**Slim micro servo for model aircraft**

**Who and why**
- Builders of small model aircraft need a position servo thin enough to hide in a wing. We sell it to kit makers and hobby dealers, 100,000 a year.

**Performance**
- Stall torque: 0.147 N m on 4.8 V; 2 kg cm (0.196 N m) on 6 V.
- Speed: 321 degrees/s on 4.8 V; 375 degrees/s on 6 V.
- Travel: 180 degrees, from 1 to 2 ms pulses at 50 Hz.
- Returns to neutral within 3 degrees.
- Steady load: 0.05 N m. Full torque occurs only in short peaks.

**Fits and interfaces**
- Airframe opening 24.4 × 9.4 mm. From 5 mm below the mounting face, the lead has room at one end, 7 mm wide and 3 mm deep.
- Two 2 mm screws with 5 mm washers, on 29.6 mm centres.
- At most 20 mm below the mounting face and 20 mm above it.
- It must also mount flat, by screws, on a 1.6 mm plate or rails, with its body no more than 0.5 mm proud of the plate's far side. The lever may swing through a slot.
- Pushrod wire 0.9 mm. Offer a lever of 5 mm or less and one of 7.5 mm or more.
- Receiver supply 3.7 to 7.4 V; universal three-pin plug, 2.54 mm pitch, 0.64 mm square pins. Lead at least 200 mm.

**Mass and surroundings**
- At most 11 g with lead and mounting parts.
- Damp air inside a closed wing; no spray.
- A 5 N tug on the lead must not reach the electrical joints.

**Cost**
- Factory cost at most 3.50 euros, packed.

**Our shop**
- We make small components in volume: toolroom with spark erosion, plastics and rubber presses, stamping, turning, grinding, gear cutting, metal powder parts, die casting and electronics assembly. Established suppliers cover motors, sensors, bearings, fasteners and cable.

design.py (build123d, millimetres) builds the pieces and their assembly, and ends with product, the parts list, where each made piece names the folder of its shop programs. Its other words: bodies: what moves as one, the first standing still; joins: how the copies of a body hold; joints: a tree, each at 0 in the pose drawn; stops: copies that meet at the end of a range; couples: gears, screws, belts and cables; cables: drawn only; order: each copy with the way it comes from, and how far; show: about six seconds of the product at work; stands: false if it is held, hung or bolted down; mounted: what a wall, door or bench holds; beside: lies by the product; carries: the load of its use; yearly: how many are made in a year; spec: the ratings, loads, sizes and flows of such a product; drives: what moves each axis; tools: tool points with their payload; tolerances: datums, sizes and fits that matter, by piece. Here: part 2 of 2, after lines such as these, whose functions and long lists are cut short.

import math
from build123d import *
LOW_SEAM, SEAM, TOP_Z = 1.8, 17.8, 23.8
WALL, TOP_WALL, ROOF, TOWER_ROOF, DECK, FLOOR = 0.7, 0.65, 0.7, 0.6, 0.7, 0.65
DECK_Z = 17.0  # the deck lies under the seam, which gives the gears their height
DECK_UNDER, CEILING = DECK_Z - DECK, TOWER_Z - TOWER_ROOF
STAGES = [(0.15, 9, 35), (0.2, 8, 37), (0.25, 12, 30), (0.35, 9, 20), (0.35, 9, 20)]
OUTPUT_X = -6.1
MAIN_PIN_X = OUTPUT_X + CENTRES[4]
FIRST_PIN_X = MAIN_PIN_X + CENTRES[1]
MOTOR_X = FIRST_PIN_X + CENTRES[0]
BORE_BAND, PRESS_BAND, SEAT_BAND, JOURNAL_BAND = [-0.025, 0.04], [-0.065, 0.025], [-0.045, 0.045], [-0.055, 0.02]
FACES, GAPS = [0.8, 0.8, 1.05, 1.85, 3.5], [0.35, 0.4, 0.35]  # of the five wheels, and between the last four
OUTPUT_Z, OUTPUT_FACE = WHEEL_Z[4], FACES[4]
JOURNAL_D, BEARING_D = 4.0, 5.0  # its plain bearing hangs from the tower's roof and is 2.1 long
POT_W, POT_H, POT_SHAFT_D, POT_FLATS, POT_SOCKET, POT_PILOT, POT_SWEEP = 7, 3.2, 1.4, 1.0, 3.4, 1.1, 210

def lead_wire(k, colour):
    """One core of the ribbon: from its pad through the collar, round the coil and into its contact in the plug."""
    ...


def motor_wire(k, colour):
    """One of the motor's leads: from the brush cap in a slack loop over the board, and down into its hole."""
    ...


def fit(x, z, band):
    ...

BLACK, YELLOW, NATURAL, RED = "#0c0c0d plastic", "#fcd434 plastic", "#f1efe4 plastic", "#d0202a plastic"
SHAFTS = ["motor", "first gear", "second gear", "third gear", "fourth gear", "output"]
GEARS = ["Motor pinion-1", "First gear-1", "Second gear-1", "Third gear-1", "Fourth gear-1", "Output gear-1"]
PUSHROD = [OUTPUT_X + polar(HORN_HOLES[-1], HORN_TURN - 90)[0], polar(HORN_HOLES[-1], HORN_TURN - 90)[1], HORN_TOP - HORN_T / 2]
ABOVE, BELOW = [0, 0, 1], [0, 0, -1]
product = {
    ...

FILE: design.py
    "couples": [{"follows": SHAFTS[k], "drive": SHAFTS[k + 1], "ratio": -STAGES[k][2] / STAGES[k][1], "between": GEARS[k : k + 2]} for k in (4, 3, 2, 1, 0)],
    # On 6 V: 1.55 mN m x 97% (bridge and lead) x 222 x 60% (the greased train) gives 0.2 N m; the 17,000 rpm winding reaches the lower speed, 321 degrees a second, on 4.8 V.
    # The controller gives the motor no more than 6 V on a higher supply, so this is the most that teeth and bearings see.
    "drives": [{"joint": "output", "by": ["Motor-1", "Motor rotor-1"], "rated": 0.147, "peak": 0.196, "speed": 375, "brake": False}],
    "tools": [{"on": "Horn-1", "at": PUSHROD, "payload_kg": 1.5}],  # the payload is the pushrod's pull, square to the axis
    # Supply: 3.7 to 7.4 V from the receiver, 5 mA idle, 0.57 A stalled and 1.3 A at a reversal, on the red and black cores (0.08 mm2, 1.4 A) to J1.
    # Logic: 3.0 V, 5 mA, from the regulator U2, for the controller U1, the bridge's gates and the potentiometer.
    # Command: pulses of 1 to 2 ms at 50 Hz on the white core, through R1 to U1, for 180 degrees of travel.
    # Motor: H-bridge Q1 to Q4 (2.5 A, with 2 ms of dead time at a reversal), by the motor's two leads (0.05 mm2) from M1.
    # Potentiometer: 3.0 V, wiper and ground on its three legs at RV1, 0.6 mA.
    # There is no brake, fan, fuse or stop button: the bridge goes idle when the pulses or the supply cease.
    "cables": [
        lead_wire(1, "white plastic"), lead_wire(0, RED), lead_wire(-1, "black plastic"),
        motor_wire(0, RED), motor_wire(1, "black plastic"),
    ],
    "order": [
        {"put": ["Middle case-1"]},
        {"put": ["Main pin-1", "First pin-1"], "from": ABOVE, "travel": 12},
        {"put": ["Potentiometer-1", "Potentiometer shaft-1"], "from": BELOW, "travel": 28},
        {"group": "motor", "steps": [
            {"put": ["Motor-1", "Motor rotor-1"]},
            {"put": ["Motor pinion-1"], "from": ABOVE, "travel": 5}]},
        {"put": ["@motor"], "from": BELOW, "travel": 22},
        # Teeth, bores, pins, the potentiometer's shaft and the journal get silicone grease as they go in.
        # The output gear is pressed on to a gauge height, with an anvil under the potentiometer.
        *[{"put": [GEARS[k]], "from": ABOVE, "travel": 12} for k in (2, 1, 3, 4, 5)],
        {"put": ["Top case-1"], "from": ABOVE, "travel": 16},
        {"put": ["Collar-1"], "from": BELOW, "travel": 10},
        # The board slips over the potentiometer's legs onto its ribs; only then are the legs soldered, from below.
        {"put": ["Board-1"], "from": BELOW, "travel": 6},
        {"group": "cover", "steps": [
            {"put": ["Bottom cover-1"]},
            {"put": ["Foam pad-1"], "from": ABOVE, "travel": 5}]},
        {"put": ["@cover"], "from": BELOW, "travel": 6},
        {"put": [f"Case screw-{n}" for n in (1, 2, 3, 4)], "from": BELOW, "travel": 22},
        {"put": ["Label-1"], "from": ABOVE, "travel": 8},
        {"put": ["Horn-1"], "from": ABOVE, "travel": 6},
        {"put": ["Horn screw-1"], "from": ABOVE, "travel": 8},
        # The lead, with the collar threaded on, and the motor's leads are soldered to the board before it goes in; the plug is listed here
        {"put": ["Plug-1", "Plug contact-1", "Plug contact-2", "Plug contact-3"], "from": ABOVE, "travel": 8},
        {"put": ["Right bracket-1", "Left bracket-1"], "from": ABOVE, "travel": 12},
    ],
    "show": [
        {"move": {"output": 80}, "seconds": 1.2},
        {"move": {"output": -90}, "seconds": 1.8},
        {"move": {"output": 40}, "seconds": 1.2},
        {"move": {"output": -50}, "seconds": 0.9},
        {"move": {"output": 0}, "seconds": 0.9},
    ],
    "beside": ["Right bracket-1", "Left bracket-1"],
    "stands": False,
    "mounted": ["Top case-1"],  # the airframe holds it by its two lugs
    "carries": [{"on": ["Horn-1"], "newtons": 23, "way": [1, 0, 0]}],  # the pushrod in the outer hole, at stall
    "tolerances": {
        "Middle case": {"features": [fit(OUTPUT_X, DECK_Z - DECK / 2, BORE_BAND), *[fit(x, DECK_Z - DECK / 2, PRESS_BAND) for x in (MAIN_PIN_X, FIRST_PIN_X, MOTOR_X)]]},
        "Top case": {"features": [fit(x, z, SEAT_BAND) for x, z in ((OUTPUT_X, CEILING), (MAIN_PIN_X, CEILING), (FIRST_PIN_X, TOP_Z - ROOF))]},
        **{f"{name} gear": {"features": [fit(0, FACES[0], BORE_BAND)]} for name in ("First", "Second", "Third", "Fourth")},
        "Output gear": {"features": [fit(0, POT_PILOT, BORE_BAND), fit(JOURNAL_D / 2, CEILING - OUTPUT_Z, JOURNAL_BAND)]},
    },
    "spec": {
        "grams": 9.5,
        "volts": 6,
        "watts": 3.4,
        "loads": [{"joint": "output", "newton_metres": 0.196}, {"on": "Horn-1", "newtons": 23, "way": [1, 0, 0], "at": PUSHROD}],
    },
}
